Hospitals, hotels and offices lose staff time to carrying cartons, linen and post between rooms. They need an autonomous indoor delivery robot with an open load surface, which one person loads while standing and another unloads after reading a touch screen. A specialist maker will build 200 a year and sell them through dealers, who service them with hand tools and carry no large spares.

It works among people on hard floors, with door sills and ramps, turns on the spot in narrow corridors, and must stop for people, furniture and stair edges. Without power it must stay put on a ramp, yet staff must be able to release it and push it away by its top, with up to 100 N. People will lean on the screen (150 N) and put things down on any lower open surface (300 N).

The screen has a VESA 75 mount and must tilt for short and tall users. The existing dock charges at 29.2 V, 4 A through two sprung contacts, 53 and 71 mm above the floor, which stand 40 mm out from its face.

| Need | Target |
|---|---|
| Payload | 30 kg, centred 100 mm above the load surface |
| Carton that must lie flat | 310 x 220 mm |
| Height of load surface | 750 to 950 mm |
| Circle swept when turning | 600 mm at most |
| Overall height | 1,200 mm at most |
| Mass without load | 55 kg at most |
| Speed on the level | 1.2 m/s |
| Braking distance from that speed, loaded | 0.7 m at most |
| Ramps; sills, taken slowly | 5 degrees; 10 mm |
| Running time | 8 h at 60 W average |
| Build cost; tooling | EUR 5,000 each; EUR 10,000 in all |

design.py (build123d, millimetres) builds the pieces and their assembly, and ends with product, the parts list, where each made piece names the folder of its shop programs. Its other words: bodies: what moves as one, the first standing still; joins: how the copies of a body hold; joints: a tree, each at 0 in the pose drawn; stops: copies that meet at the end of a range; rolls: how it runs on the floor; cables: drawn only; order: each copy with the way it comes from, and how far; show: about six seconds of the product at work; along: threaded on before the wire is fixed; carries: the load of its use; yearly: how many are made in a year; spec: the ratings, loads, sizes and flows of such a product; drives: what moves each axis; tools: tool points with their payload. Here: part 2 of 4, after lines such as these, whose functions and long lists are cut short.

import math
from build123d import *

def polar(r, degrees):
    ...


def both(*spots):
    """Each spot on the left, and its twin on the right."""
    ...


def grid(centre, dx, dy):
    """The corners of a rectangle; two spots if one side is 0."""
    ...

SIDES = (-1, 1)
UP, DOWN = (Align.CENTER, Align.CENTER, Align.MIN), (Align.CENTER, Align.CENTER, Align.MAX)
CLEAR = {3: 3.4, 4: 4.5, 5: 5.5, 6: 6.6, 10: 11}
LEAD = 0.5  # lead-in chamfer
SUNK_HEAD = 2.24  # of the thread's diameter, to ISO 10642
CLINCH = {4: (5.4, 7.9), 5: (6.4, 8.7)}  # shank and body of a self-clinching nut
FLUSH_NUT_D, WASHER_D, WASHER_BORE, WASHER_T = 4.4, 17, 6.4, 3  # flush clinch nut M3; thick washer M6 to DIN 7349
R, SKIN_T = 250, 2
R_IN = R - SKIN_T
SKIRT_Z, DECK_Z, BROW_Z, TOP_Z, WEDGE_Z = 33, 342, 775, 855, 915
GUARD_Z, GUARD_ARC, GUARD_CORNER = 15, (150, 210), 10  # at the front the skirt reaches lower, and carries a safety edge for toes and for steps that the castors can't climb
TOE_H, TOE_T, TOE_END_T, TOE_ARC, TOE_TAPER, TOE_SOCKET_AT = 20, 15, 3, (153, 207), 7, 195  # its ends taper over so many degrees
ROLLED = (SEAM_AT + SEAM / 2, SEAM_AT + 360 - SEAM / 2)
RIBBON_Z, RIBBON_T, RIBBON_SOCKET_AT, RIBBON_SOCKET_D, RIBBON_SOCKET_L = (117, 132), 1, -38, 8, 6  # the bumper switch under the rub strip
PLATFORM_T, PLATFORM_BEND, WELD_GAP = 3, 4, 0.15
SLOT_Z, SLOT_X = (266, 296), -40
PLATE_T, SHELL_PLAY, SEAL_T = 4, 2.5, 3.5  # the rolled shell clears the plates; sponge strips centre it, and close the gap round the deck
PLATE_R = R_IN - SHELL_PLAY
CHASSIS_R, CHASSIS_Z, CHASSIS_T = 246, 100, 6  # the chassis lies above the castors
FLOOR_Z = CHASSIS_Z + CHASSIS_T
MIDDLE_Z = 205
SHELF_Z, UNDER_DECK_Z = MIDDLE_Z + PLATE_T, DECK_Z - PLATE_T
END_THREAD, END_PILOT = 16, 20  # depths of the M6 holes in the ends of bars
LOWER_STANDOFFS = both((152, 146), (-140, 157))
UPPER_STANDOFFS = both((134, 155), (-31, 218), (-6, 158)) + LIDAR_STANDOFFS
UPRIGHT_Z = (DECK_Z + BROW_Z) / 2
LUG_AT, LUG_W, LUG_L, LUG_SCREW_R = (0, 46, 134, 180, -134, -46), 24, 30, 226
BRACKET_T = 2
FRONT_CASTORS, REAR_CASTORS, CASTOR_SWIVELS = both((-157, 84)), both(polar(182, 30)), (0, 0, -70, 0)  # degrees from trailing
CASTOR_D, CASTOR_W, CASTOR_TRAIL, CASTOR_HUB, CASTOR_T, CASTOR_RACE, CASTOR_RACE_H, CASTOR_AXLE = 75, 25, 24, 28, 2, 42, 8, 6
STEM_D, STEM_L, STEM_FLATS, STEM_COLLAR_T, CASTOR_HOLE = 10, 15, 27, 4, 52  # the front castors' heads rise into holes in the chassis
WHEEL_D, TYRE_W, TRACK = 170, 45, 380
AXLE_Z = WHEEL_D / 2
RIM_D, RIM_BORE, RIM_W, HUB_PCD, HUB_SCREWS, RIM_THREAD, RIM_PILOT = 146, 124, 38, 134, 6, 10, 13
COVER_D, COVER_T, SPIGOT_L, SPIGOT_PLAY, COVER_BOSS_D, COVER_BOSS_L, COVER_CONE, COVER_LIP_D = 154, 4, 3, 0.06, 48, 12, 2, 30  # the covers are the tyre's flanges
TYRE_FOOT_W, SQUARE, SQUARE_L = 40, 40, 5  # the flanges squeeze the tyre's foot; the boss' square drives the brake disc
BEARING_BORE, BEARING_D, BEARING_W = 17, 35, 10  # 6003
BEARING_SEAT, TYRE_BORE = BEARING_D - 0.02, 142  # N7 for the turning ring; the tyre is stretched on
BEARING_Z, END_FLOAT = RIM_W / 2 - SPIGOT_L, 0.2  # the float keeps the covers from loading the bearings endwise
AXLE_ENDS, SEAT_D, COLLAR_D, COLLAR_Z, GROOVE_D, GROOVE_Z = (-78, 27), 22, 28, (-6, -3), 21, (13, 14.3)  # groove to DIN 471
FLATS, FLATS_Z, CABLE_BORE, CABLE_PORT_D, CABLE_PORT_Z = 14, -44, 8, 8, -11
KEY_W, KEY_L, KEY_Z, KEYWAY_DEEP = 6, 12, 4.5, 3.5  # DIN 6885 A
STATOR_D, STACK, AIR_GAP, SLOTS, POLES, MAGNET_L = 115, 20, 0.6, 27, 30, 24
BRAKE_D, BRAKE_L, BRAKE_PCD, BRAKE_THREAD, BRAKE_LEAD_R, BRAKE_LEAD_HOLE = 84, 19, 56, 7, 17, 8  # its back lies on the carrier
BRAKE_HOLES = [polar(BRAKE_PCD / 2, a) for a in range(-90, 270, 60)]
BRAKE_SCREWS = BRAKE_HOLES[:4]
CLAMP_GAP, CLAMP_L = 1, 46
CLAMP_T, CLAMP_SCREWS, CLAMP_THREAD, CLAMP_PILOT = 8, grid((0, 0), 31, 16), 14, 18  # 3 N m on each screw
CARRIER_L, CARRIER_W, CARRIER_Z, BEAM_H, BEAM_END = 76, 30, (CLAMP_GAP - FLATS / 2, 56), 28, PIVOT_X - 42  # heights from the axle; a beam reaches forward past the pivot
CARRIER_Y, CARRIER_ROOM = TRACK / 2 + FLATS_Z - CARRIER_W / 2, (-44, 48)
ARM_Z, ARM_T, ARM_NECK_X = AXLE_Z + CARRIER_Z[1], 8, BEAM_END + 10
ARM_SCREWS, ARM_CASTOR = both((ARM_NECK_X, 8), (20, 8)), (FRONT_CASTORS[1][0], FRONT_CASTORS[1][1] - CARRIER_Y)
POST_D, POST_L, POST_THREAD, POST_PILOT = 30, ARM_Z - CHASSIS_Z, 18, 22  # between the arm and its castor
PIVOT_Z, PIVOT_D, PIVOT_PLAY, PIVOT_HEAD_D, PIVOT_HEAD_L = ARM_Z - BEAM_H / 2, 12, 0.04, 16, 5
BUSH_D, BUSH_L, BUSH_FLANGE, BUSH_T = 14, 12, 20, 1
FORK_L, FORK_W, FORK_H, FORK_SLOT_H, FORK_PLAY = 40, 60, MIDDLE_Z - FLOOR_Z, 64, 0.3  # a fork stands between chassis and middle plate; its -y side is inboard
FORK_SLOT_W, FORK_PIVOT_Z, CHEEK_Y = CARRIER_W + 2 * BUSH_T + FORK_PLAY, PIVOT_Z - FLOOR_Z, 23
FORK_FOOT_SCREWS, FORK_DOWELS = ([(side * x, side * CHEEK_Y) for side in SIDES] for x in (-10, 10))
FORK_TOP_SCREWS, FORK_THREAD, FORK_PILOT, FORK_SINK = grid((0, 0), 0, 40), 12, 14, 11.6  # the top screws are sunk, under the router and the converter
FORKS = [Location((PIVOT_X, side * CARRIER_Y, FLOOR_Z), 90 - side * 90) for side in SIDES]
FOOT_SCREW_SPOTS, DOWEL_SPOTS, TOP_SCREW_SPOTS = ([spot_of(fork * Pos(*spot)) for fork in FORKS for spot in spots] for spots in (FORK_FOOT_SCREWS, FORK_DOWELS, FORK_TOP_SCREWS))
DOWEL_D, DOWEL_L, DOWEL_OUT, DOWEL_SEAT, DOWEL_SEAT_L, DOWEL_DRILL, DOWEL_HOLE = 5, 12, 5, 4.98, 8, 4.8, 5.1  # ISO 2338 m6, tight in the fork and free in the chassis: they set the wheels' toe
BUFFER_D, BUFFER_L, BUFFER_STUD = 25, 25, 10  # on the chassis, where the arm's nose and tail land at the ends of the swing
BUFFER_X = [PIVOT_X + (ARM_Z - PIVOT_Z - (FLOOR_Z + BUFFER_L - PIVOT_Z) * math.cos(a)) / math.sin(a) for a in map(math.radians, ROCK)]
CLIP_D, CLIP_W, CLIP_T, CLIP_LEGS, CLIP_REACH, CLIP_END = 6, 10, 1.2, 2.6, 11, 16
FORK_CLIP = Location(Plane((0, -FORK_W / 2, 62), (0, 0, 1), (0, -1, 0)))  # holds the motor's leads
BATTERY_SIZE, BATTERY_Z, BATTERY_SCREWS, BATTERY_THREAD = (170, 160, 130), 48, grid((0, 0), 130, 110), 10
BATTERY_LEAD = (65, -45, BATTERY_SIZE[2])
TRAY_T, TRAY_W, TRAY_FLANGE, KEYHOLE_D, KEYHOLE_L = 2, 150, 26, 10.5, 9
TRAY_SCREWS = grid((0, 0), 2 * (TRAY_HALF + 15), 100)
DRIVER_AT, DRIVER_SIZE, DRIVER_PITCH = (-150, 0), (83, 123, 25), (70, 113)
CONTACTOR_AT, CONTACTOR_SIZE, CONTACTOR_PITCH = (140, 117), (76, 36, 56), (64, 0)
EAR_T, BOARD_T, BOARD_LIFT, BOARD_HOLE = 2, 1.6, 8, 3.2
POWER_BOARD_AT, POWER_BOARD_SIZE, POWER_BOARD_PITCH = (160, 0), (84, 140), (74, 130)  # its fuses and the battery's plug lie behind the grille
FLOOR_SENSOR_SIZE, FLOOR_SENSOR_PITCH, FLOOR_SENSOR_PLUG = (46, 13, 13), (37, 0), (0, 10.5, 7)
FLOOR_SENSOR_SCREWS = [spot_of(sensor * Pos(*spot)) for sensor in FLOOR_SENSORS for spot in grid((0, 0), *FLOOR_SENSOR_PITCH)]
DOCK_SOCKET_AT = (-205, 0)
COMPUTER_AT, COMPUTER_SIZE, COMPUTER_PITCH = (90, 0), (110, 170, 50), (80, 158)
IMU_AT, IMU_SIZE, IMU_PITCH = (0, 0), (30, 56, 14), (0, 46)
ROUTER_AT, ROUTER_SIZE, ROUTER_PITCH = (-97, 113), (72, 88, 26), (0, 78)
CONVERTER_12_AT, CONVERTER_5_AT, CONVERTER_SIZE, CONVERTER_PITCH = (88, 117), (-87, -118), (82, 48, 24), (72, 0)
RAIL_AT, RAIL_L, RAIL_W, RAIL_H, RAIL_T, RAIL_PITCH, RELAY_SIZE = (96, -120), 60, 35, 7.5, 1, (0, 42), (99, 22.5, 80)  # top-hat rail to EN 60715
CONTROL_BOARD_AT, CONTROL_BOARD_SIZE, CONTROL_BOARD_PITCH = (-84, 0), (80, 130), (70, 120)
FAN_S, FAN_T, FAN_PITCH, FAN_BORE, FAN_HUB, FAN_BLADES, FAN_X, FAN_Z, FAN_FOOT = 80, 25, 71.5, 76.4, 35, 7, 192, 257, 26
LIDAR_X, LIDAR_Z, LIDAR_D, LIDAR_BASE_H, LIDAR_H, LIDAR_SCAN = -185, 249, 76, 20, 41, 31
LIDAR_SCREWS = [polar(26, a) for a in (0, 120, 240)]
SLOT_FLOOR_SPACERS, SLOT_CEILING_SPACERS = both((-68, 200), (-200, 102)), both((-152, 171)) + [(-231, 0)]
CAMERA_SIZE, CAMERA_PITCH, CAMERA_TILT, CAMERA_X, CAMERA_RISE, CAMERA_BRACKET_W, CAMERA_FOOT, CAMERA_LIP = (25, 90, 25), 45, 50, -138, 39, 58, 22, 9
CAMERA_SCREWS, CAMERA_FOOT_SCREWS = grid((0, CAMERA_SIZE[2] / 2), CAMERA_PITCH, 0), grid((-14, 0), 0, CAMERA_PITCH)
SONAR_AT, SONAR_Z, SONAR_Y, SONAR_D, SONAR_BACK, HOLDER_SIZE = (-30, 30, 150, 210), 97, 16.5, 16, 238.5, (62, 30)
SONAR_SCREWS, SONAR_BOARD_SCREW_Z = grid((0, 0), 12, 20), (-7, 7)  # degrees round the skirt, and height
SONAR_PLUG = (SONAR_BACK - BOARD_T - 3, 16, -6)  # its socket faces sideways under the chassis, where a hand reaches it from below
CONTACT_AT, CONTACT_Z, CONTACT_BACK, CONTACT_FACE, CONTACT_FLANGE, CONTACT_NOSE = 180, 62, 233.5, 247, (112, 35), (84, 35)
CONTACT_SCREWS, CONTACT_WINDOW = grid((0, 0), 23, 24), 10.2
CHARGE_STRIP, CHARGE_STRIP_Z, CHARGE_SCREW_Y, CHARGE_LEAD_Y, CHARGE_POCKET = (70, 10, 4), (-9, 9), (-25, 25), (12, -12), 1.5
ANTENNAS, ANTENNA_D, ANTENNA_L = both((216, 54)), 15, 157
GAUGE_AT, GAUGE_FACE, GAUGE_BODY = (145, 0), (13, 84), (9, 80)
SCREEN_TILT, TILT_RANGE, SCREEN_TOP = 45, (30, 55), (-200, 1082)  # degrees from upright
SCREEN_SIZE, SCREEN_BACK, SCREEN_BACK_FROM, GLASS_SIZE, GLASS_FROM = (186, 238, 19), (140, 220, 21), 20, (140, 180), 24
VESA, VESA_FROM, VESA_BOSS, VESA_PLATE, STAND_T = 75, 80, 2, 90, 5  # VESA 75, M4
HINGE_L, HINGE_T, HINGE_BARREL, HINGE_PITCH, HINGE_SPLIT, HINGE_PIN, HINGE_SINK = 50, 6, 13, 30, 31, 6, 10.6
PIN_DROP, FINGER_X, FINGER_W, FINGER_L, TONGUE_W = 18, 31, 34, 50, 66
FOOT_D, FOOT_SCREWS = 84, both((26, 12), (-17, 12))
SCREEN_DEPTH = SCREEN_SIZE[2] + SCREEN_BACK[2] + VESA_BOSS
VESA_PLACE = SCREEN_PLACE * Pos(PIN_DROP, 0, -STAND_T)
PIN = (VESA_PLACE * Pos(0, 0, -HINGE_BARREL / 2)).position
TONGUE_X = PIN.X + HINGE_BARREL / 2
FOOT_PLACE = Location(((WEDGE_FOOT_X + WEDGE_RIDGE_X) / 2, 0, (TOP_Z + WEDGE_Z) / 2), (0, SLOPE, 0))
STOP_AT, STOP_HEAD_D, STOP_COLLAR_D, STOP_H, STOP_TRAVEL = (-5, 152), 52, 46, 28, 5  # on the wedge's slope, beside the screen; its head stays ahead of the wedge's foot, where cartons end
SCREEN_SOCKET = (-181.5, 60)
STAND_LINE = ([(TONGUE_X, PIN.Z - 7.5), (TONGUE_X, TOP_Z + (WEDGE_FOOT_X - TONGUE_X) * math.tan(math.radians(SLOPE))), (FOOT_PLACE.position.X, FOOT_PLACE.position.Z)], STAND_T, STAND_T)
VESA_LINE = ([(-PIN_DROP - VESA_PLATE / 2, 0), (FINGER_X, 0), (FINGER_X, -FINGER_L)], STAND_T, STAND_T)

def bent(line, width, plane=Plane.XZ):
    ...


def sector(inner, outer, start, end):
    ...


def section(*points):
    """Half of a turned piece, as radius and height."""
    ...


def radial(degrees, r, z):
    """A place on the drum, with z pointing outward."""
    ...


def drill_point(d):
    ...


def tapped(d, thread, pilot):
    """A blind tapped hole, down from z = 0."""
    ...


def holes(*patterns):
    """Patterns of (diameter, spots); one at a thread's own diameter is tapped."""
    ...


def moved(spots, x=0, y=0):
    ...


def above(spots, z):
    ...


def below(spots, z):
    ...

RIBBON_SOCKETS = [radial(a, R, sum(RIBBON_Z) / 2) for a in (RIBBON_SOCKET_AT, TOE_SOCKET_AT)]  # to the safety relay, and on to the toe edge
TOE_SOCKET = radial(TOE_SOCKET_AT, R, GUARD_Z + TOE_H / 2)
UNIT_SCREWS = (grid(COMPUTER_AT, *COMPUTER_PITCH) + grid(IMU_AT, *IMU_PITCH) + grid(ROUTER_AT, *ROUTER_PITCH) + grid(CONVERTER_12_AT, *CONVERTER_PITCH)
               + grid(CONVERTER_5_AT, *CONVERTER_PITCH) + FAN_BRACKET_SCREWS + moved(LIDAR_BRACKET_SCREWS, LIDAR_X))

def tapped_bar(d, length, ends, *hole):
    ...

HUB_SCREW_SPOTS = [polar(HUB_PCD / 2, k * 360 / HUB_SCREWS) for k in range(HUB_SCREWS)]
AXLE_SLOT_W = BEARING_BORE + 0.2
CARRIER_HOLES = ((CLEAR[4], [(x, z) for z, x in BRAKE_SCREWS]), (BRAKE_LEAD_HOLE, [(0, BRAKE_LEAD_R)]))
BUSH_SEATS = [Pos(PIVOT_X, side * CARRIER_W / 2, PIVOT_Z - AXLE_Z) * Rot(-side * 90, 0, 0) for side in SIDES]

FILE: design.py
def make_wheel_carrier():
    low, high = CARRIER_Z
    with BuildPart() as carrier:
        with BuildSketch(Plane.XZ):
            with Locations((CARRIER_L / 2, high)):
                Rectangle(CARRIER_L, high - low, align=Align.MAX)
                Rectangle(CARRIER_L / 2 - BEAM_END, BEAM_H, align=Align.MAX)
            with Locations((0, FLATS / 2)):
                Rectangle(AXLE_SLOT_W, FLATS, align=(Align.CENTER, Align.MAX), mode=Mode.SUBTRACT)
        extrude(amount=CARRIER_W / 2, both=True)
        with Locations(*BUSH_SEATS):  # one H7 bore for both bushes
            CounterSinkHole(BUSH_D / 2, BUSH_D / 2 + LEAD, counter_sink_angle=90)
        with Locations(*below(CLAMP_SCREWS, low)):
            add(tapped(5, CLAMP_THREAD, CLAMP_PILOT), mode=Mode.SUBTRACT)
        with Locations(*above(ARM_SCREWS, high)):
            add(tapped(6, END_THREAD, END_PILOT), mode=Mode.SUBTRACT)
        extrude(Plane.XZ * holes(*CARRIER_HOLES), CARRIER_W, both=True, mode=Mode.SUBTRACT)  # for the brake's screws and lead
    return carrier.part


def make_axle_clamp():
    with BuildPart() as clamp:
        with BuildSketch():
            RectangleRounded(CLAMP_L, CARRIER_W, 3)
        extrude(amount=CLAMP_T)
        extrude(holes((CLEAR[5], CLAMP_SCREWS)), CLAMP_T, mode=Mode.SUBTRACT)
    return clamp.part


def make_castor_arm():
    nose, tail = ((x, 0) for x in BUFFER_X)
    with BuildPart() as arm:  # the same piece turned over serves the left rocker
        with BuildSketch() as plan:
            Polygon(nose, ARM_CASTOR, (ARM_NECK_X, 0), align=None)
            offset(amount=CARRIER_W / 2)
            with Locations(((nose[0] + tail[0]) / 2, 0)):
                SlotCenterToCenter(tail[0] - nose[0], CARRIER_W)
            fillet(plan.vertices().sort_by_distance((ARM_NECK_X, -CARRIER_W / 2, 0))[0], CARRIER_W / 2)
        extrude(amount=ARM_T / 2, both=True)
        extrude(holes((CLEAR[6], ARM_SCREWS), (CLEAR[STEM_D], [ARM_CASTOR])), ARM_T, both=True, mode=Mode.SUBTRACT)
    return arm.part


def make_castor_post():
    return tapped_bar(POST_D, POST_L, 2, STEM_D, POST_THREAD, POST_PILOT)


PIVOT_SEAT = Location(Plane((0, -FORK_W / 2, FORK_PIVOT_Z), (1, 0, 0), (0, -1, 0)))  # the pin goes in from the inboard side
LOCK_SEAT = Pos(-FORK_L / 2, -CHEEK_Y, FORK_PIVOT_Z) * Rot(0, -90, 0)  # and a screw across that cheek locks it
CLIP_SEAT = FORK_CLIP * Pos(CLIP_REACH, 0)


def make_pivot_fork():
    dowel, drill, deep = DOWEL_SEAT / 2, DOWEL_DRILL / 2, DOWEL_SEAT_L + 2
    with BuildPart() as fork:
        Box(FORK_L, FORK_W, FORK_H, align=UP)
        Box(FORK_L, FORK_SLOT_W, FORK_SLOT_H, align=UP, mode=Mode.SUBTRACT)
        chamfer(fork.edges().filter_by(Axis.X).group_by(Axis.Z)[0].sort_by(Axis.Y)[1:3], LEAD)
        with Locations(PIVOT_SEAT):  # H7, reamed through both cheeks at once
            CounterSinkHole(PIVOT_D / 2, PIVOT_D / 2 + LEAD, counter_sink_angle=90)
        with Locations(LOCK_SEAT):
            Hole(4 / 2, FORK_L)
            Hole(CLEAR[4] / 2, FORK_L / 2)
        for d, places in ((6, below(FORK_FOOT_SCREWS, 0)), (5, above(FORK_TOP_SCREWS, FORK_H)), (4, [CLIP_SEAT])):
            with Locations(*places):
                add(tapped(d, FORK_THREAD, FORK_PILOT), mode=Mode.SUBTRACT)
        with Locations(*below(FORK_DOWELS, 0)):
            add(turned((0, 0), (dowel, 0), (dowel, -DOWEL_SEAT_L), (drill, -DOWEL_SEAT_L), (drill, -deep), (0, -deep - drill_point(DOWEL_DRILL))), mode=Mode.SUBTRACT)
    return fork.part


def make_pivot_pin():
    shank, head = (PIVOT_D - PIVOT_PLAY) / 2, PIVOT_HEAD_D / 2
    with BuildPart() as pin:
        revolve(section((0, -FORK_W), (shank - LEAD, -FORK_W), (shank, LEAD - FORK_W), (shank, 0), (head, 0), (head, PIVOT_HEAD_L - LEAD), (head - LEAD, PIVOT_HEAD_L), (0, PIVOT_HEAD_L)), Axis.Z)
        extrude(Plane.YZ * holes((CLEAR[4], [(0, CHEEK_Y - FORK_W / 2)])), PIVOT_D, both=True, mode=Mode.SUBTRACT)
    return pin.part


def ring(outer, inner, height):
    with BuildPart() as tube:
        with BuildSketch():
            Circle(outer / 2)
            Circle(inner / 2, mode=Mode.SUBTRACT)
        extrude(amount=height)
    return tube.part


# Skirt fittings, built about the drum's axis


def make_sonar_holder():
    with BuildPart() as holder:
        with Locations((SONAR_BACK, 0, 0)):
            Box(R - SONAR_BACK, *HOLDER_SIZE, align=(Align.MIN, Align.CENTER, Align.CENTER))
        Cylinder(R_IN, HOLDER_SIZE[1], mode=Mode.INTERSECT)
        extrude(Plane.YZ * holes((SONAR_D + 0.6, [(side * SONAR_Y, 0) for side in SIDES]), (1.7, [(0, z) for z in SONAR_BOARD_SCREW_Z])), R, mode=Mode.SUBTRACT)
        with Locations(*[radial(turn, R_IN, z) for turn, z in SONAR_SCREWS]):
            Cylinder(1.7 / 2, 20, mode=Mode.SUBTRACT)
    return holder.part


CHARGE_SCREWS, CHARGE_LEADS = [(y, z) for z in CHARGE_STRIP_Z for y in CHARGE_SCREW_Y], list(zip(CHARGE_LEAD_Y, CHARGE_STRIP_Z))


def make_contact_block():
    with BuildPart() as block:
        with Locations((CONTACT_BACK, 0, 0)):
            Box(CONTACT_FACE - CONTACT_BACK, *CONTACT_FLANGE, align=(Align.MIN, Align.CENTER, Align.CENTER))
        Cylinder(R_IN, CONTACT_FLANGE[1], mode=Mode.INTERSECT)
        with BuildSketch(Plane.YZ.offset(CONTACT_BACK)):
            RectangleRounded(*CONTACT_NOSE, 2)
        extrude(amount=CONTACT_FACE - CONTACT_BACK)
        with BuildSketch(Plane.YZ.offset(CONTACT_FACE)):
            with Locations(*[(0, z) for z in CHARGE_STRIP_Z]):
                SlotOverall(CHARGE_STRIP[0] + 0.6, CHARGE_STRIP[1] + 0.6)
        extrude(amount=-CHARGE_POCKET, mode=Mode.SUBTRACT)
        extrude(Plane.YZ * holes((CLEAR[4], CHARGE_SCREWS), (6, CHARGE_LEADS)), R, mode=Mode.SUBTRACT)  # each lead is soldered to the back of its strip
        with Locations(*[radial(turn, R_IN, z) for turn, z in CONTACT_SCREWS]):
            Cylinder(2.3 / 2, 24, mode=Mode.SUBTRACT)
    return block.part


def make_charge_strip():
    with BuildPart() as strip:
        with BuildSketch():
            SlotOverall(*CHARGE_STRIP[:2])
        extrude(amount=CHARGE_STRIP[2])
        extrude(holes((4, [(y, 0) for y in CHARGE_SCREW_Y])), CHARGE_STRIP[2], mode=Mode.SUBTRACT)
    return strip.part


# Screen mount


def make_screen_stand():
    low, high = map(math.radians, TILT_RANGE)
    window_top = PIN.Z + ((HINGE_BARREL / 2 + STAND_T) * math.sin(low) - FINGER_X) / math.cos(low)
    window_foot = PIN.Z + (HINGE_BARREL / 2 * math.sin(high) - FINGER_X - STAND_T) / math.cos(high)
    with BuildPart() as stand:
        add(bent(STAND_LINE, TONGUE_W))
        with BuildSketch(Plane(FOOT_PLACE)):
            Circle(FOOT_D / 2)
            with Locations((8, 0)):
                Rectangle(FOOT_D, FOOT_D, mode=Mode.INTERSECT)
        extrude(amount=STAND_T)
        extrude(FOOT_PLACE * holes((CLEAR[5], FOOT_SCREWS)), STAND_T, mode=Mode.SUBTRACT)
        with BuildSketch(Plane.YZ.offset(TONGUE_X)):  # the window's ends stop the tilt
            with Locations((0, (window_top + window_foot) / 2)):
                Rectangle(FINGER_W + 2, window_top - window_foot)
            with Locations(*[(side * HINGE_PITCH / 2, PIN.Z - HINGE_PITCH / 2) for side in SIDES]):
                Circle(5 / 2)
        extrude(amount=STAND_T, mode=Mode.SUBTRACT)
    return stand.part


def make_vesa_plate():
    centre = (-PIN_DROP, 0)
    with BuildPart() as plate:
        add(bent(VESA_LINE, FINGER_W))
        with BuildSketch():
            with Locations((centre[0] - 1, 0)):
                RectangleRounded(VESA_PLATE - 2, VESA_PLATE, 5)
        extrude(amount=STAND_T)
        extrude(holes((CLEAR[4], grid(centre, VESA, VESA)), (5, grid((-HINGE_PITCH / 2, 0), 0, HINGE_PITCH))), STAND_T, mode=Mode.SUBTRACT)
    return plate.part


# Circuit boards


def bare_board(size, pitch):
    with BuildPart() as board:
        Box(*size, BOARD_T, align=UP)
        extrude(holes((BOARD_HOLE, grid((0, 0), *pitch))), BOARD_T, mode=Mode.SUBTRACT)
    return board.part


def make_power_board():
    return bare_board(POWER_BOARD_SIZE, POWER_BOARD_PITCH)


def make_control_board():
    return bare_board(CONTROL_BOARD_SIZE, CONTROL_BOARD_PITCH)


# Bought: fasteners. A screw's origin is the face that bears on the work, and its shank points to -z


def make_screw(standard, d, length):
    head, high = {"ISO7380": ({3: 5.7, 4: 7.6, 5: 9.5, 6: 10.5, 10: 17.5}.get(d), 0.55 * d), "ISO4762": (1.5 * d + 1, d), "ISO10642": (SUNK_HEAD * d, 0), "TAPPING": (1.9 * d, 0.83 * d),
                  "LOW HEAD": (2 * d, 0.8)}[standard]
    with BuildPart() as screw:
        with BuildSketch(Plane.XZ):
            with BuildLine():
                if standard == "ISO10642":
                    Polyline((0, 0), (head / 2, 0), (d / 2, (d - head) / 2), (d / 2, 0.1 * d - length))
                elif standard in ("ISO4762", "LOW HEAD"):
                    Polyline((0, high), (head / 2 - 0.1 * d, high), (head / 2, 0.9 * high), (head / 2, 0), (d / 2, 0), (d / 2, 0.1 * d - length))
                else:
                    Line((0, high), (0.38 * d, high))
                    RadiusArc((0.38 * d, high), (head / 2, 0.15 * high), 0.6 * head)
                    Polyline((head / 2, 0.15 * high), (head / 2, 0), (d / 2, 0), (d / 2, 0.1 * d - length))
                Polyline((d / 2, 0.1 * d - length), (0.38 * d, -length), (0, -length), (0, high))
            make_face()
        revolve(axis=Axis.Z)
        with BuildSketch(Plane.XY.offset(high)):
            if standard == "TAPPING":
                Rectangle(0.7 * d, 0.2 * d)
                Rectangle(0.2 * d, 0.7 * d)
            else:
                RegularPolygon((0.41 if standard == "ISO4762" else 0.31) * d, 6, major_radius=False)
        extrude(amount=-0.35 * d, mode=Mode.SUBTRACT)
    return screw.part


def make_spacer(m, flats, length, stud=0):
    """Brass hexagon spacer; with a stud it is male-female."""
    with BuildPart() as spacer:
        with BuildSketch():
            RegularPolygon(flats / 2, 6, major_radius=False, rotation=30)
        extrude(amount=length)
        with Locations((0, 0, length)):
            Cylinder(m / 2, stud or 10, align=DOWN, mode=Mode.SUBTRACT)
        if stud:
            Cylinder(m / 2, stud, align=DOWN)
        else:
            Cylinder(m / 2, 10, align=UP, mode=Mode.SUBTRACT)
    return spacer.part


def turned(*points):
    with BuildPart() as piece:
        revolve(section(*points), Axis.Z)
    return piece.part


def make_clinch_nut(m):
    shank, body = (d / 2 for d in CLINCH[m])
    return turned((m / 2, -0.9), (shank, -0.9), (shank, 0), (body, 0), (body, 2), (m / 2, 2))


def make_dowel():
    r = DOWEL_D / 2
    return turned((0, 0), (r - LEAD, 0), (r, LEAD), (r, DOWEL_L - LEAD), (r - LEAD, DOWEL_L), (0, DOWEL_L))


def make_grille_nut():
    return ring(FLUSH_NUT_D, 3, SKIN_T - 0.1)


def make_platform_washer():
    return ring(WASHER_D, WASHER_BORE, WASHER_T)


def make_shell_seal():
    """Its upper edge is bevelled, to let the shell slide over it."""
    return turned((PLATE_R, 0), (PLATE_R + SEAL_T, 0), (PLATE_R + SEAL_T, PLATE_T / 2), (R_IN, PLATE_T), (PLATE_R, PLATE_T))


CLIP_Z = CLIP_D / 2 + CLIP_T


def make_cable_clip():
    with BuildPart() as clip:  # drawn closed, with the cable along y
        with BuildSketch(Plane.XZ):
            Rectangle(CLIP_END, CLIP_LEGS, align=Align.MIN)
            with Locations((0, CLIP_Z)):
                Circle(CLIP_Z)
                Circle(CLIP_D / 2, mode=Mode.SUBTRACT)
        extrude(amount=CLIP_W / 2, both=True)
        fillet(clip.edges().filter_by(Axis.Z).group_by(Axis.X)[-1], 0.4 * CLIP_W)
        extrude(holes((4.4, [(CLIP_REACH, 0)])), CLIP_LEGS, mode=Mode.SUBTRACT)
    return clip.part


def make_grommet(hole, bore, panel):
    """Push-in grommet for thick panels: a flange on top, and a tapered bead that snaps out below."""
    r, flange, bead = hole / 2, hole / 2 + 2, hole / 2 + hole / 16
    return turned((bore / 2, 2), (flange - 1, 2), (flange, 1), (flange, 0), (r, 0), (r, -panel), (bead, -panel), (bead, -panel - 0.5), (r - 0.5, -panel - 2.5), (bore / 2, -panel - 2.5))


def make_panel_nut(d, flats, panel=PLATE_T):
    with BuildPart() as nut:
        with BuildSketch(Plane.XY.offset(-panel)):
            RegularPolygon(flats / 2, 6, major_radius=False)
            Circle(d / 2, mode=Mode.SUBTRACT)
        extrude(amount=-3)
    return nut.part


# Bought: castor, with the top of its collar on z = 0 and the wheel trailing at +x

CASTOR_HUB_AT = Location((CASTOR_TRAIL, 0, CASTOR_D / 2 - CHASSIS_Z), (90, 0, 0))
CASTOR_CROWN = -CASTOR_T - CASTOR_RACE_H


def make_castor_stem():
    with BuildPart() as stem:
        with BuildSketch():
            RegularPolygon(STEM_FLATS / 2, 6, major_radius=False)
        extrude(amount=-STEM_COLLAR_T)
        Cylinder(STEM_D / 2, STEM_L, align=UP)
        foot = CASTOR_CROWN - CASTOR_T - 0.2  # upper ball race, and the king pin riveted under the fork
        revolve(section((0, -STEM_COLLAR_T), (0.4 * CASTOR_RACE, -STEM_COLLAR_T), (0.46 * CASTOR_RACE, -5.6), (4, -5.6), (4, foot), (5.8, foot), (3.6, foot - 1.8), (0, foot - 1.8)), Axis.Z)
    return stem.part


def make_castor_fork():
    with BuildPart() as fork:
        with BuildSketch(Plane.YZ):
            with Locations((0, CASTOR_CROWN - CHASSIS_Z)):
                RectangleRounded(CASTOR_HUB + 2 * CASTOR_T, 2 * CHASSIS_Z, 2.5 * CASTOR_T)
                RectangleRounded(CASTOR_HUB, 2 * (CHASSIS_Z - CASTOR_T), 1.5 * CASTOR_T, mode=Mode.SUBTRACT)
        extrude(amount=CASTOR_D, both=True)
        with BuildSketch(Plane.XZ):
            with Locations((CASTOR_TRAIL, CASTOR_HUB_AT.position.Z)):
                Circle(1.3 * CASTOR_AXLE)
            with Locations((0, CASTOR_CROWN - CASTOR_RACE_H / 2)):
                Rectangle(CASTOR_RACE, CASTOR_RACE_H)
            make_hull()
        extrude(amount=CASTOR_D, both=True, mode=Mode.INTERSECT)
        with Locations((0, 0, CASTOR_CROWN)):  # lower ball race
            Cone(CASTOR_RACE / 2, 0.46 * CASTOR_RACE, CASTOR_RACE_H / 2, align=UP)
            Cylinder(4.1, 3 * CASTOR_RACE_H, mode=Mode.SUBTRACT)
        with Locations(CASTOR_HUB_AT):  # axle bolt, head and nut
            Cylinder(CASTOR_AXLE / 2, CASTOR_HUB + 2 * CASTOR_T + 1.6 * CASTOR_AXLE)
        for side in SIDES:
            with BuildSketch(Plane(CASTOR_HUB_AT).offset(side * (CASTOR_HUB / 2 + CASTOR_T))):
                RegularPolygon(0.8 * CASTOR_AXLE, 6, major_radius=False)
            extrude(amount=side * 0.65 * CASTOR_AXLE)
    return fork.part


def make_castor_wheel():
    with BuildPart() as wheel:
        with Locations(CASTOR_HUB_AT):
            Cylinder(CASTOR_D / 2, CASTOR_W)
        fillet(wheel.edges().filter_by(GeomType.CIRCLE), 0.16 * CASTOR_W)
        with Locations(*[CASTOR_HUB_AT * Pos(0, 0, side * CASTOR_W / 2) for side in SIDES]):
            Cylinder(0.33 * CASTOR_D, 0.6 * CASTOR_W, mode=Mode.SUBTRACT)
        with Locations(CASTOR_HUB_AT):
            Cylinder(CASTOR_AXLE + 1.4, CASTOR_HUB - 0.4)
            Cylinder(CASTOR_AXLE / 2 + 0.1, CASTOR_HUB, mode=Mode.SUBTRACT)
    return wheel.part



STATOR_WEB, COIL_END, SENSOR_Z, SENSOR_POSTS = 4, 4, 2.5 - BEARING_Z, [polar(25, a) for a in (60, 180, 300)]
HALL_AT, HALL_SIZE = [180 + k * 3 * 360 / SLOTS for k in (-1, 0, 1)], (1.5, 4, 3)  # every third slot: the three signals lie 120 electrical degrees apart
HALLS = [Location((*polar(STATOR_D / 2 - 1, a), -STACK / 2), a) for a in HALL_AT]


def make_stator():
    bore, hub, yoke = SEAT_D / 2 + 0.02, 17, 34
    with BuildPart() as stator:
        revolve(section((bore, COLLAR_Z[1]), (yoke - 3, COLLAR_Z[1]), (yoke - 3, -STACK / 2), (STATOR_D / 2, -STACK / 2), (STATOR_D / 2, STACK / 2), (yoke - 3, STACK / 2),
                        (yoke - 3, COLLAR_Z[1] + STATOR_WEB), (hub, COLLAR_Z[1] + STATOR_WEB), (hub, GROOVE_Z[0]), (bore, GROOVE_Z[0])), Axis.Z)
        with PolarLocations(STATOR_D / 2 - 1, SLOTS, start_angle=180 / SLOTS):  # slot openings
            Box(6, 2.4, STACK, mode=Mode.SUBTRACT)
        with PolarLocations((yoke + STATOR_D / 2) / 2 - 1, SLOTS):  # coils
            Box(STATOR_D / 2 - yoke - 6, 7.6, STACK + 2 * COIL_END)
        with Locations(*HALLS):  # notches at the air gap
            Box(*[size + 0.6 for size in HALL_SIZE], align=UP, mode=Mode.SUBTRACT)
        Box(SEAT_D / 2 + 2.8, KEY_W + 0.03, 2 * STACK, align=(Align.MIN, Align.CENTER, Align.CENTER), mode=Mode.SUBTRACT)
    return stator.part


def make_sensor_board():
    tail_z, tail_t, tip = -STACK / 2 - COIL_END - 0.1, 0.3, STATOR_D / 2 - 0.2
    with BuildPart() as board:  # the encoder's read head; a flexible tail crosses the coils' ends to three Hall sensors in the stator's slots
        with Locations((0, 0, SENSOR_Z)):
            add(ring(59, 40, BOARD_T))
        with Locations(*[(x, y, SENSOR_Z + BOARD_T) for x, y in SENSOR_POSTS]):
            Cylinder(2.5, COLLAR_Z[1] - SENSOR_Z - BOARD_T, align=UP)
        with Locations((25, 0, SENSOR_Z)):
            Box(5, 6, 0.5, align=DOWN)
        with Locations((25, 0, SENSOR_Z + BOARD_T)):  # keyed socket
            Box(6, 14, 5, align=UP)
        extrude(section((-29, SENSOR_Z + tail_t), (-29, SENSOR_Z), (-32, tail_z - tail_t), (1 - tip, tail_z - tail_t), (1 - tip, tail_z), (-32, tail_z)), 3, both=True)
        extrude(Pos(0, 0, tail_z) * sector(tip - 3, tip, HALL_AT[0] - 3, HALL_AT[-1] + 3), tail_t, dir=(0, 0, -1))
        with Locations(*HALLS):
            Box(*HALL_SIZE, align=UP)
            Box(0.5, 3, -STACK / 2 - tail_z, align=DOWN)
    return board.part


def make_magnet_ring():
    outer = RIM_BORE - 0.1
    with BuildPart() as magnets:
        Cylinder(outer / 2, MAGNET_L)
        Cylinder(STATOR_D / 2 + AIR_GAP, MAGNET_L, mode=Mode.SUBTRACT)
        with PolarLocations(STATOR_D / 2 + AIR_GAP, POLES):  # gaps between the poles
            Box(4, 1.2, MAGNET_L, mode=Mode.SUBTRACT)
    return magnets.part


def make_encoder_ring():
    return ring(56, 44, 1.5)


def make_tyre():
    with BuildPart() as tyre:
        with BuildSketch(Plane.XZ) as tread:
            with Locations((TYRE_BORE / 2, 0)):
                Rectangle((WHEEL_D - TYRE_BORE) / 2, TYRE_W, align=(Align.MIN, Align.CENTER))
            fillet(tread.vertices().group_by(Axis.X)[-1], 6)
            with Locations((WHEEL_D / 2, -7), (WHEEL_D / 2, 7)):
                Rectangle(4, 2.5, mode=Mode.SUBTRACT)
            with Locations(*both((TYRE_BORE / 2, (TYRE_FOOT_W + TYRE_W) / 4))):  # the foot, between the flanges
                Rectangle(COVER_D + 1 - TYRE_BORE, (TYRE_W - TYRE_FOOT_W) / 2, mode=Mode.SUBTRACT)
        revolve(axis=Axis.Z)
    return tyre.part


BRAKE_DISC_D, BRAKE_DISC_T, BRAKE_DISC_Z = 72, 4, -RIM_W / 2 - COVER_BOSS_L


def make_brake_body():
    bore, outer, face, gap = BEARING_BORE / 2 + 0.05, BRAKE_D / 2, FLATS_Z + BRAKE_L, 0.15
    throat, room, low, high = COVER_BOSS_D / 2 + 3, BRAKE_DISC_D / 2 + 1, BRAKE_DISC_Z - gap, BRAKE_DISC_Z + BRAKE_DISC_T + gap
    with BuildPart() as body:  # coil, springs, armature and end plate, centred on the axle; drawn released
        revolve(section((bore, FLATS_Z), (outer, FLATS_Z), (outer, face), (throat, face), (throat, high), (room, high), (room, low), (throat, low), (throat, low - 1.5), (bore, low - 1.5)), Axis.Z)
        extrude(Pos(0, 0, FLATS_Z) * holes((4, BRAKE_HOLES)), BRAKE_THREAD, mode=Mode.SUBTRACT)
    return body.part


def make_brake_disc():
    with BuildPart() as disc:  # it floats on the hub cover's square
        with BuildSketch(Plane.XY.offset(BRAKE_DISC_Z)):
            Circle(BRAKE_DISC_D / 2)
            RectangleRounded(SQUARE + 0.1, SQUARE + 0.1, 4, mode=Mode.SUBTRACT)
        extrude(amount=BRAKE_DISC_T)
    return disc.part


def make_bump_buffer():
    r, stud = BUFFER_D / 2, 6 / 2
    return turned((0, -BUFFER_STUD), (stud - LEAD, -BUFFER_STUD), (stud, LEAD - BUFFER_STUD), (stud, 0), (r, 0), (r, BUFFER_L - 2), (r - 2, BUFFER_L), (0, BUFFER_L))


def make_bearing_inner_ring():
    return ring(22.8, BEARING_BORE, BEARING_W)


def make_bearing_outer_ring():
    ball, race, outer = 11.45, 14.8, BEARING_D / 2
    return turned((ball, 0.3), (race, 0.3), (race, 0), (outer, 0), (outer, BEARING_W), (race, BEARING_W), (race, BEARING_W - 0.3), (ball, BEARING_W - 0.3))


def make_key():
    with BuildPart() as key:
        with BuildSketch(Plane.YZ.offset(SEAT_D / 2 - KEYWAY_DEEP)):
            with Locations((0, KEY_Z)):
                SlotOverall(KEY_L, KEY_W, rotation=90)
        extrude(amount=KEY_W)
    return key.part


def make_circlip():
    with BuildPart() as clip:
        with BuildSketch():
            with Locations((0, 0.56)):
                Circle(GROOVE_D / 2 + 2.24)
            with Locations((0, -GROOVE_D / 2 - 1.6)):
                RectangleRounded(11.6, 4.6, 1)
            Circle(GROOVE_D / 2, mode=Mode.SUBTRACT)
            Rectangle(3.6, GROOVE_D, align=(Align.CENTER, Align.MAX), mode=Mode.SUBTRACT)
            with Locations((-3.8, -12.1), (3.8, -12.1)):
                Circle(1, mode=Mode.SUBTRACT)
        extrude(amount=1.2)
    return clip.part


def make_axle_grommet():
    return turned((3.1, 6), (CABLE_BORE / 2, 6), (CABLE_BORE / 2, 0), (6, 0), (5, -3), (3.1, -3))


def make_port_grommet():
    return ring(CABLE_PORT_D, CABLE_PORT_D - 1, 8)


def make_bush():
    return turned((PIVOT_D / 2, BUSH_T), (BUSH_FLANGE / 2, BUSH_T), (BUSH_FLANGE / 2, 0), (BUSH_D / 2, 0), (BUSH_D / 2, BUSH_T + 0.6 - BUSH_L), (BUSH_D / 2 - 0.2, BUSH_T - BUSH_L), (PIVOT_D / 2, BUSH_T - BUSH_L))



def eared_case(size, pitch, fins=0, plugs=()):
    """A case on a foot plate with screw ears; plugs: (x, y, length, width) of keyed sockets on its top."""
    body = (size[0], pitch[1] - 12) if pitch[1] > pitch[0] else (pitch[0] - 12, size[1])
    with BuildPart() as case:
        with BuildSketch():
            RectangleRounded(*size[:2], 3)
        extrude(amount=EAR_T)
        with BuildSketch():
            RectangleRounded(*body, 3)
        extrude(amount=size[2])
        extrude(holes((CLEAR[4], grid((0, 0), *pitch))), EAR_T, mode=Mode.SUBTRACT)
        if fins:
            with Locations((0, 0, size[2])), GridLocations(1, (body[1] - 8) / fins, 1, fins):
                Box(0.45 * body[0], 4, 6, align=DOWN, mode=Mode.SUBTRACT)
        for x, y, length, width in plugs:
            with Locations((x, y, size[2])):
                Box(length, width, 6, align=UP)
            with Locations((x, y, size[2] + 6)):
                Box(length - 2, width - 2, 1, align=DOWN, mode=Mode.SUBTRACT)
    return case.part


DRIVER_PLUGS = {"motor 1": (30, -42), "encoder 1": (30, -25), "minus": (30, -8.5), "plus": (30, 8.5), "encoder 2": (30, 25), "motor 2": (30, 42),
                "brake 1": (-30, -42), "bus": (-30, -25), "stop": (-30, -8.5), "release": (-30, 25), "brake 2": (-30, 42)}
COMPUTER_PLUGS = {"supply": (-42, 60), "screen": (-42, 40), "router": (-42, 20), "control": (-42, 0), "lidar": (-42, -20), "camera 1": (-42, -40), "camera 2": (-42, -60),
                  "service 1": (42, -41), "service 2": (42, -14), "service 3": (42, 14), "service 4": (42, 41)}
ROUTER_PLUG_X, ROUTER_PLUG_Z = ROUTER_SIZE[0] / 2, 15  # its sockets face the open middle of the bay
ROUTER_PLUGS = {name: (ROUTER_PLUG_X + 3, y) for name, y in (("left", -24), ("net", -8), ("supply", 8), ("right", 24))}
CONVERTER_PLUGS = {"in": (18, 0), "out": (-18, 0)}
CONTACTOR_PLUGS = {"out": (-18, -6), "in": (18, -6), "coil": (-8, 11), "mirror": (8, 11)}


def make_motor_driver():
    return eared_case(DRIVER_SIZE, DRIVER_PITCH, 10, [(*at, 14, 16) for at in DRIVER_PLUGS.values()])


def make_computer():
    return eared_case(COMPUTER_SIZE, COMPUTER_PITCH, 16, [(*at, 10, 16) for at in COMPUTER_PLUGS.values()])


def make_router():
    with BuildPart() as router:
        add(eared_case(ROUTER_SIZE, ROUTER_PITCH))
        with Locations(*[(x, y, ROUTER_PLUG_Z) for x, y in ROUTER_PLUGS.values()]):
            Box(6, 12, 12, align=(Align.MAX, Align.CENTER, Align.CENTER))
    return router.part


def make_converter():
    return eared_case(CONVERTER_SIZE, CONVERTER_PITCH, 5, [(*at, 8, 24) for at in CONVERTER_PLUGS.values()])


def make_contactor():
    return eared_case(CONTACTOR_SIZE, CONTACTOR_PITCH, 0, [(*at, 10, 10) for at in CONTACTOR_PLUGS.values()])


def make_inertial_unit():
    return eared_case(IMU_SIZE, IMU_PITCH, 0, [(0, 0, 8, 12)])


def make_battery():
    with BuildPart() as battery:
        Box(*BATTERY_SIZE, align=UP)
        fillet(battery.edges(), 4)
        with Locations(BATTERY_LEAD):  # strain relief of its lead, which ends in an XT60 plug
            Box(10, 16, 2, align=UP)
        extrude(holes((5, BATTERY_SCREWS)), BATTERY_THREAD, mode=Mode.SUBTRACT)
    return battery.part


def make_rail():
    with BuildPart() as rail:
        with BuildSketch(Plane.XZ):
            Rectangle(27, RAIL_H, align=(Align.CENTER, Align.MIN))
            with Locations((0, RAIL_H)):
                Rectangle(RAIL_W, RAIL_T, align=(Align.CENTER, Align.MAX))
            with Locations((0, RAIL_T)):
                Rectangle(27 - 2 * RAIL_T, RAIL_H, align=(Align.CENTER, Align.MIN), mode=Mode.SUBTRACT)
        extrude(amount=RAIL_L / 2, both=True)
        extrude(holes((CLEAR[4], grid((0, 0), *RAIL_PITCH))), RAIL_T, mode=Mode.SUBTRACT)
    return rail.part


RELAY_PLUGS = {"supply": (-42, 0), "enable": (-30, 0), "state": (-18, 0), "mirror": (-6, 0), "bumper": (6, 0), "driver": (18, 0), "reset": (30, 0), "stop": (42, 0)}


def make_safety_relay():
    with BuildPart() as relay:  # its sprung foot grips the rail's lips
        with Locations((0, 0, 3)):
            Box(*RELAY_SIZE, align=UP)
        with Locations((0, 0, RAIL_H)):
            Box(RAIL_W, RELAY_SIZE[1], RAIL_T, align=DOWN, mode=Mode.SUBTRACT)
            Box(RAIL_W - 1.4, RELAY_SIZE[1], RAIL_H, align=DOWN, mode=Mode.SUBTRACT)
        with Locations(*[(*at, RELAY_SIZE[2] + 3) for at in RELAY_PLUGS.values()]):
            Box(10, RELAY_SIZE[1] - 3, 6, align=UP)
    return relay.part


def make_fan_frame():
    with BuildPart() as frame:  # the outlet lies on z = 0
        with BuildSketch(Plane.XY, Plane.XY.offset(FAN_T - 4)):
            RectangleRounded(FAN_S, FAN_S, 3.5)
        extrude(amount=4)
        Cylinder(FAN_S / 2 - 0.2, FAN_T, align=UP)
        Cylinder(FAN_BORE / 2, FAN_T, align=UP, mode=Mode.SUBTRACT)
        Cylinder(FAN_HUB / 2, 3, align=UP)
        with PolarLocations(0, 2, angular_range=180):
            Box(FAN_BORE + 1, 4.2, 3, align=UP)
        Cylinder(1.5, 15, align=UP)
        extrude(holes((7.5, grid((0, 0), FAN_PITCH, FAN_PITCH))), FAN_T)  # ribs that take the screws' pull
        extrude(holes((4.3, grid((0, 0), FAN_PITCH, FAN_PITCH))), FAN_T, mode=Mode.SUBTRACT)
    return frame.part


def make_fan_rotor():
    middle = (FAN_T + 3) / 2
    with BuildPart() as rotor:
        with Locations((0, 0, middle)):
            with PolarLocations(FAN_BORE / 4 + 6, FAN_BLADES):
                Box(FAN_BORE / 2 - 16, 22, 1.2, rotation=(50, 0, 0))
            Cylinder(FAN_HUB / 2, FAN_T - 3.8)
        Cylinder(1.53, 15.3, align=UP, mode=Mode.SUBTRACT)
    return rotor.part


def make_lidar_base():
    with BuildPart() as base:
        revolve(section((0, 0), (LIDAR_D / 2, 0), (LIDAR_D / 2, LIDAR_BASE_H - 1), (LIDAR_D / 2 - 1, LIDAR_BASE_H), (10, LIDAR_BASE_H), (10, LIDAR_BASE_H + 6), (0, LIDAR_BASE_H + 6)), Axis.Z)
        extrude(holes((3, LIDAR_SCREWS)), 6, mode=Mode.SUBTRACT)
        with Locations((LIDAR_D / 2, 0, 6)):  # keyed socket
            Box(6, 14, 7)
    return base.part


def make_lidar_head():
    foot, r = LIDAR_BASE_H + 0.3, LIDAR_D / 2 - 2
    with BuildPart() as head:
        revolve(section((0, LIDAR_BASE_H + 6.2), (10.05, LIDAR_BASE_H + 6.2), (10.05, foot), (r, foot), (r - 1, LIDAR_H - 2), (r - 3, LIDAR_H), (0, LIDAR_H)), Axis.Z)
        extrude(Plane.YZ.offset(5 - r) * holes((11, [(10, LIDAR_SCAN)]), (7, [(-10, LIDAR_SCAN)])), -6, mode=Mode.SUBTRACT)  # laser and lens
    return head.part


def make_depth_camera():
    with BuildPart() as camera:
        Box(*CAMERA_SIZE, align=UP)
        fillet(camera.edges().filter_by(Axis.X), 9)
        extrude(Plane.YZ.offset(-CAMERA_SIZE[0] / 2) * holes((9, [(y, CAMERA_SIZE[2] / 2 + 1) for y in (-30, -10, 20, 32)])), 1, mode=Mode.SUBTRACT)
        extrude(Plane.YZ.offset(CAMERA_SIZE[0] / 2) * holes((3, CAMERA_SCREWS)), -4, mode=Mode.SUBTRACT)
    return camera.part


def make_sonar():
    with BuildPart() as sonar:  # a board with a sender, a receiver and a keyed socket
        with Locations((SONAR_BACK, 0, 0)):
            Box(BOARD_T, 54, 22, align=(Align.MAX, Align.CENTER, Align.CENTER))
        with Locations(SONAR_PLUG):
            Box(6, 6, 10, align=(Align.CENTER, Align.MAX, Align.CENTER))
        cans = [(side * SONAR_Y, 0) for side in SIDES]
        extrude(Plane.YZ.offset(SONAR_BACK) * holes((SONAR_D, cans)), 11.5)
        extrude(Plane.YZ.offset(SONAR_BACK + 11.5) * holes((SONAR_D - 4, cans)), -2, mode=Mode.SUBTRACT)
        extrude(Plane.YZ.offset(SONAR_BACK) * holes((2.5, [(0, z) for z in SONAR_BOARD_SCREW_Z])), -BOARD_T, mode=Mode.SUBTRACT)
    return sonar.part


def make_floor_sensor():
    with BuildPart() as sensor:  # it looks along z
        add(eared_case(FLOOR_SENSOR_SIZE, FLOOR_SENSOR_PITCH))
        extrude(Plane.XY.offset(FLOOR_SENSOR_SIZE[2]) * holes((7, grid((0, 0), 14, 0))), -1, mode=Mode.SUBTRACT)  # sender and receiver
        with Locations(FLOOR_SENSOR_PLUG):  # keyed socket
            Box(8, 4, 5, align=(Align.CENTER, Align.MAX, Align.CENTER))
    return sensor.part


def make_bumper_switch():
    with BuildPart() as ribbon:  # its sockets reach through the skirt
        extrude(Pos(0, 0, RIBBON_Z[0]) * sector(R, R + RIBBON_T, *ROLLED), RIBBON_Z[1] - RIBBON_Z[0], dir=(0, 0, 1))
        with Locations(*[socket * Pos(0, 0, RIBBON_T / 2) for socket in RIBBON_SOCKETS]):
            Cylinder(RIBBON_SOCKET_D / 2, RIBBON_SOCKET_L, align=DOWN)
    return ribbon.part


def make_toe_edge():
    start, end = TOE_ARC
    with BuildPart() as edge:  # a hollow rubber profile round a switching strip; drawn solid
        with BuildSketch(Plane.XZ.rotated((0, 0, start))) as profile:
            with Locations((R, GUARD_Z)):
                Rectangle(TOE_T, TOE_H, align=Align.MIN)
            fillet(profile.vertices().group_by(Axis.X)[-1], 0.4 * TOE_H)
        revolve(axis=Axis.Z, revolution_arc=end - start)
        with BuildSketch():  # the end caps
            for tip, root in ((start, start + TOE_TAPER), (end, end - TOE_TAPER)):
                Polygon(*[polar(R + TOE_END_T, tip), polar(R + 2 * TOE_T, tip), polar(R + TOE_T + 0.5, root)][::1 if root > tip else -1], align=None)
        extrude(amount=GUARD_Z + TOE_H, mode=Mode.SUBTRACT)
        with Locations(TOE_SOCKET * Pos(0, 0, RIBBON_T / 2)):
            Cylinder(RIBBON_SOCKET_D / 2, RIBBON_SOCKET_L, align=DOWN)
    return edge.part


def make_speaker():
    return turned((12, 0), (14, 0), (14, -1.1), (11.7, -1.1), (11, -3.1), (6.75, -3.1), (6.75, -5), (0, -5), (0, -1), (4.8, -2), (10, -0.6), (12, -0.6))


# Bought: controls, with their panel's top on z = 0

STOP_COLLAR_H = 9


def make_stop_body():
    return turned((0, -13), (11, -13), (11, 0), (STOP_COLLAR_D / 2, 0), (STOP_COLLAR_D / 2, STOP_COLLAR_H), (STOP_COLLAR_D / 2 - 2.5, STOP_COLLAR_H), (STOP_COLLAR_D / 2 - 2.5, 18), (0, 18))


def make_stop_head():
    r, bore, lip = STOP_HEAD_D / 2, STOP_COLLAR_D / 2 - 2.4, STOP_COLLAR_H + STOP_TRAVEL
    with BuildPart() as head:
        revolve(section((0, 18.2 + STOP_TRAVEL), (bore, 18.2 + STOP_TRAVEL), (bore, lip), (r - 2, lip), (r, lip + 4), (r, STOP_H), (r - 8, STOP_H), (r - 10, STOP_H - 2), (0, STOP_H - 2)), Axis.Z)
        fillet(head.edges().filter_by(GeomType.CIRCLE).group_by(Axis.Z)[-1].sort_by(SortBy.RADIUS)[-1], 2.5)
    return head.part


def make_stop_contacts():
    with BuildPart() as contacts:  # two blocks, normally closed
        with Locations((0, 0, -9)):
            Box(30, 30, 10, align=DOWN)
            Cylinder(11.05, 4, align=DOWN, mode=Mode.SUBTRACT)
        with Locations((0, -5.1, -19), (0, 5.1, -19)):
            Box(38, 10, 28, align=DOWN)
    return contacts.part


def panel_fitting(d, head, high, deep):
    return turned((0, -deep), (d / 2 - 1, -deep), (d / 2 - 1, -12), (d / 2, -12), (d / 2, 0), (head / 2, 0), (head / 2, high - 0.8), (head / 2 - 0.8, high), (0, high))


def push_button(d, head):
    with BuildPart() as button:
        add(panel_fitting(d, head, 3, 30))
        with Locations((0, 0, 2)):
            add(ring(d - 1, d - 3, 1), mode=Mode.SUBTRACT)
            Cylinder(d / 2 - 1.5, 2, align=UP)
    return button.part


def make_big_button():
    return push_button(22, 28)


def make_small_button():
    return push_button(19, 22)


def make_charge_socket():
    with BuildPart() as socket:
        add(panel_fitting(20, 25, 3, 22))
        Cylinder(10, 7, align=UP)  # dust cap
    return socket.part


def make_service_socket():
    with BuildPart() as socket:
        add(panel_fitting(12, 15, 1.5, 20))
        with BuildSketch(Plane.XY.offset(1.5)):
            SlotOverall(9, 3.4, rotation=90)
        extrude(amount=-7, mode=Mode.SUBTRACT)
    return socket.part


def make_dock_socket():
    return panel_fitting(12, 15, 1.5, 20)


def make_battery_gauge():
    with BuildPart() as gauge:
        Box(*GAUGE_FACE, 1.5, align=UP)
        Box(*GAUGE_BODY, 14, align=DOWN)
    return gauge.part


SMA, SMA_FLATS, SMA_NUT = 6.35, 8, 2  # 1/4-36


def make_antenna_socket():
    with BuildPart() as socket:
        with BuildSketch(Plane.XY.offset(-PLATE_T)):
            RegularPolygon(SMA_FLATS / 2, 6, major_radius=False)
        extrude(amount=-SMA_NUT)
        revolve(section((0, -14), (2, -14), (2, -PLATE_T), (SMA / 2, -PLATE_T), (SMA / 2, 7), (0, 7)), Axis.Z)
    return socket.part


def make_antenna_nut():
    with BuildPart() as nut:
        with BuildSketch():
            RegularPolygon(SMA_FLATS / 2, 6, major_radius=False)
            Circle(SMA / 2, mode=Mode.SUBTRACT)
        extrude(amount=SMA_NUT)
    return nut.part


def make_antenna():
    r = ANTENNA_D / 2
    with BuildPart() as antenna:
        with BuildSketch(Plane.XZ):
            with BuildLine():
                Polyline((0, ANTENNA_L), (0, 8), (SMA / 2, 8), (SMA / 2, SMA_NUT), (5, SMA_NUT), (5, 0), (r, 0), (r, 45))
                TangentArc((r, 45), (2, ANTENNA_L - 2), tangent=(0, 1))
                RadiusArc((2, ANTENNA_L - 2), (0, ANTENNA_L), -2.05)
            make_face()
        revolve(axis=Axis.Z)
    return antenna.part


# Bought: screen and hinge

GLASS_X = GLASS_FROM - VESA_FROM + GLASS_SIZE[0] / 2


def make_screen_case():
    with BuildPart() as case:  # x runs down the glass from the middle of the VESA pattern
        with BuildSketch(Plane.XY.offset(SCREEN_DEPTH)):
            with Locations((SCREEN_SIZE[0] / 2 - VESA_FROM, 0)):
                RectangleRounded(*SCREEN_SIZE[:2], 3)
        extrude(amount=-SCREEN_SIZE[2])
        chamfer(case.faces().sort_by(Axis.Z)[-1].edges(), 1)
        with BuildSketch(Plane.XY.offset(VESA_BOSS)):
            with Locations((SCREEN_BACK_FROM - VESA_FROM + SCREEN_BACK[0] / 2, 0)):
                RectangleRounded(*SCREEN_BACK[:2], 4)
        extrude(amount=SCREEN_BACK[2])
        extrude(holes((12, grid((0, 0), VESA, VESA))), VESA_BOSS)
        extrude(holes((4, grid((0, 0), VESA, VESA))), 9, mode=Mode.SUBTRACT)
        with Locations((GLASS_X, 0, SCREEN_DEPTH)):
            Box(GLASS_SIZE[0] + 2.4, GLASS_SIZE[1] + 2.4, 4, align=DOWN, mode=Mode.SUBTRACT)
    return case.part


def make_screen_glass():
    with BuildPart() as glass:
        with Locations((GLASS_X, 0, SCREEN_DEPTH - 4)):
            Box(*GLASS_SIZE, 2.5, align=UP)
    return glass.part


def hinge_leaf(side, low, high, pin):
    """Open flat, with its back on z = 0; its barrel reaches from low to high along y."""
    inner = HINGE_BARREL / 2 + 0.3
    with BuildPart() as leaf:
        with Locations((side * (HINGE_L / 2 + inner) / 2, 0, 0)):
            Box(HINGE_L / 2 - inner, HINGE_L, HINGE_T, align=UP)
        fillet(leaf.edges().filter_by(Axis.Z).sort_by(lambda e: side * e.center().X)[-2:], 3)
        with Locations((side * (inner + 0.1) / 2, (low + high) / 2, 0)):
            Box(inner + 0.1, high - low, HINGE_T, align=UP)
        with Locations(Location((0, (low + high) / 2, HINGE_BARREL / 2), (90, 0, 0))):
            Cylinder(HINGE_BARREL / 2, high - low)
        with Locations(Location((0, 0, HINGE_BARREL / 2), (90, 0, 0))):
            Cylinder(HINGE_PIN / 2 + (0 if pin else 0.02), HINGE_L, mode=Mode.ADD if pin else Mode.SUBTRACT)
        with Locations(*[(side * HINGE_PITCH / 2, k * HINGE_PITCH / 2, HINGE_T) for k in SIDES]):
            CounterSinkHole(5.3 / 2, HINGE_SINK / 2, counter_sink_angle=90)
    return leaf.part


def make_hinge_fixed_leaf():
    return hinge_leaf(-1, -HINGE_L / 2, HINGE_SPLIT - HINGE_L / 2, True)


def make_hinge_moving_leaf():
    return hinge_leaf(1, HINGE_SPLIT - HINGE_L / 2 + 0.2, HINGE_L / 2, False)


# Places


def within(frames, places):
    return [frame * place for frame in frames for place in places]


FLIP = Rot(180, 0, 0)
WHEELS = [Location(Plane((0, side * TRACK / 2, AXLE_Z), (0, 0, 1), (0, side, 0))) for side in SIDES]
CARRIERS = [Pos(0, side * CARRIER_Y, AXLE_Z) for side in SIDES]
COVERS = within(WHEELS, [Pos(0, 0, RIM_W / 2), FLIP * Pos(0, 0, RIM_W / 2)])  # outer, inner
BEARINGS = within(COVERS, [Pos(0, 0, -SPIGOT_L)])
ARMS = [Pos(0, side * CARRIER_Y, ARM_Z + ARM_T / 2) * turn for side, turn in zip(SIDES, (FLIP, Pos()))]
CLIPS = within(FORKS, [FORK_CLIP])
SONARS = [Location((0, 0, SONAR_Z), a) for a in SONAR_AT]
CONTACTS = Location((0, 0, CONTACT_Z), CONTACT_AT)
FAN = Pos(FAN_X + FAN_T, 0, FAN_Z) * Rot(0, -90, 0)
LININGS = [Pos(0, 0, UPRIGHT_Z) * FLIP, Pos(0, 0, UPRIGHT_Z)]
FIXED_LEAF = Location(Plane((TONGUE_X, 0, PIN.Z), (0, 0, 1), (-1, 0, 0)))
MOVING_LEAF = VESA_PLACE * Rot(0, 180, 0)
BOARD_SPACERS = above(grid(POWER_BOARD_AT, *POWER_BOARD_PITCH), FLOOR_Z) + above(grid(CONTROL_BOARD_AT, *CONTROL_BOARD_PITCH), SHELF_Z)
LUGS = [Location((*polar(LUG_SCREW_R, a), CHASSIS_Z - PLATE_T), a) for a in LUG_AT]
FAN_SCREWS, HINGE_HEAD_Z = grid((0, 0), FAN_PITCH, FAN_PITCH), HINGE_T + (SUNK_HEAD * 5 - HINGE_SINK) / 2
SCREEN_COUPLER, DOCK_SOCKET = Pos(*SCREEN_SOCKET, WEDGE_Z), Pos(*DOCK_SOCKET_AT, CHASSIS_Z) * FLIP
CLINCH_NUTS = within([FOOT_PLACE], below(FOOT_SCREWS, -PLATFORM_T))

# Every machine screw and castor stem has a locking patch on its thread. Those of the platform keep their washers captive
SCREWS = {  # name: standard, diameter, length, places
    "Chassis screw": ("ISO7380", 6, 16, below(LOWER_STANDOFFS + FOOT_SCREW_SPOTS, CHASSIS_Z)),
    "Arm screw": ("ISO7380", 6, 20, within(CARRIERS, above(ARM_SCREWS, CARRIER_Z[1] + ARM_T))),
    "Post screw": ("ISO7380", STEM_D, 20, above(FRONT_CASTORS, ARM_Z + ARM_T)),
    "Lock screw": ("ISO4762", 4, 35, within(FORKS, [LOCK_SEAT])),
    "Fork screw": ("ISO10642", 5, 12, above(TOP_SCREW_SPOTS, SHELF_Z + (SUNK_HEAD * 5 - FORK_SINK) / 2)),
    "Hub screw": ("ISO7380", 4, 12, within(COVERS, above(HUB_SCREW_SPOTS, COVER_T))),
    "Clamp screw": ("ISO4762", 5, 20, within(CARRIERS, below(CLAMP_SCREWS, -FLATS / 2 - CLAMP_T))),
    "Brake screw": ("ISO4762", 4, 35, within(WHEELS, below(BRAKE_SCREWS, FLATS_Z - CARRIER_W))),
    "Battery screw": ("ISO7380", 5, 10, below(BATTERY_SCREWS, BATTERY_Z - TRAY_T)),
    "Sensor screw": ("ISO7380", 4, 6, below(FLOOR_SENSOR_SCREWS, CHASSIS_Z - EAR_T)),
    "Tray screw": ("ISO7380", 5, 8, below(TRAY_SCREWS, CHASSIS_Z - TRAY_T)),
    "Clip screw": ("ISO7380", 4, 12, within(FORKS, [CLIP_SEAT * Pos(0, 0, CLIP_LEGS)])),
    "Driver screw": ("ISO7380", 4, 6, above(grid(DRIVER_AT, *DRIVER_PITCH) + grid(CONTACTOR_AT, *CONTACTOR_PITCH), FLOOR_Z + EAR_T)),
    "Board screw": ("ISO7380", 3, 6, within(BOARD_SPACERS, [Pos(0, 0, BOARD_LIFT + BOARD_T)])),
    "Sonar screw": ("TAPPING", 2.2, 6.5, within(SONARS, [Pos(SONAR_BACK - BOARD_T, 0, z) * Rot(0, -90, 0) for z in SONAR_BOARD_SCREW_Z])),
    "Holder screw": ("TAPPING", 2.2, 6.5, within(SONARS, [radial(turn, R, z) for turn, z in SONAR_SCREWS])),
    "Strip screw": ("ISO7380", 4, 16, [CONTACTS * Pos(CONTACT_BACK, y, z) * Rot(0, -90, 0) for y, z in CHARGE_SCREWS]),
    "Block screw": ("TAPPING", 2.9, 9.5, [CONTACTS * radial(turn, R, z) for turn, z in CONTACT_SCREWS]),
    "Skirt screw": ("ISO7380", 5, 10, within(LUGS, [FLIP])),
    "Standoff screw": ("ISO7380", 6, 16, below(UPPER_STANDOFFS, MIDDLE_Z)),
    "Middle screw": ("ISO7380", 6, 16, above(LOWER_STANDOFFS, SHELF_Z)),
    "Unit screw": ("ISO7380", 4, 6, above(UNIT_SCREWS, SHELF_Z + EAR_T)),
    "Rail screw": ("ISO7380", 4, 6, above(grid(RAIL_AT, *RAIL_PITCH), SHELF_Z + RAIL_T)),
    "Fan screw": ("ISO4762", 4, 30, within([FAN], below(FAN_SCREWS, 0))),
    "Lidar screw": ("ISO7380", 3, 6, below(moved(LIDAR_SCREWS, LIDAR_X), LIDAR_Z - BRACKET_T)),
    "Floor screw": ("ISO7380", 4, 10, below(SLOT_FLOOR_SPACERS, MIDDLE_Z) + above(SLOT_FLOOR_SPACERS, SLOT_Z[0])),
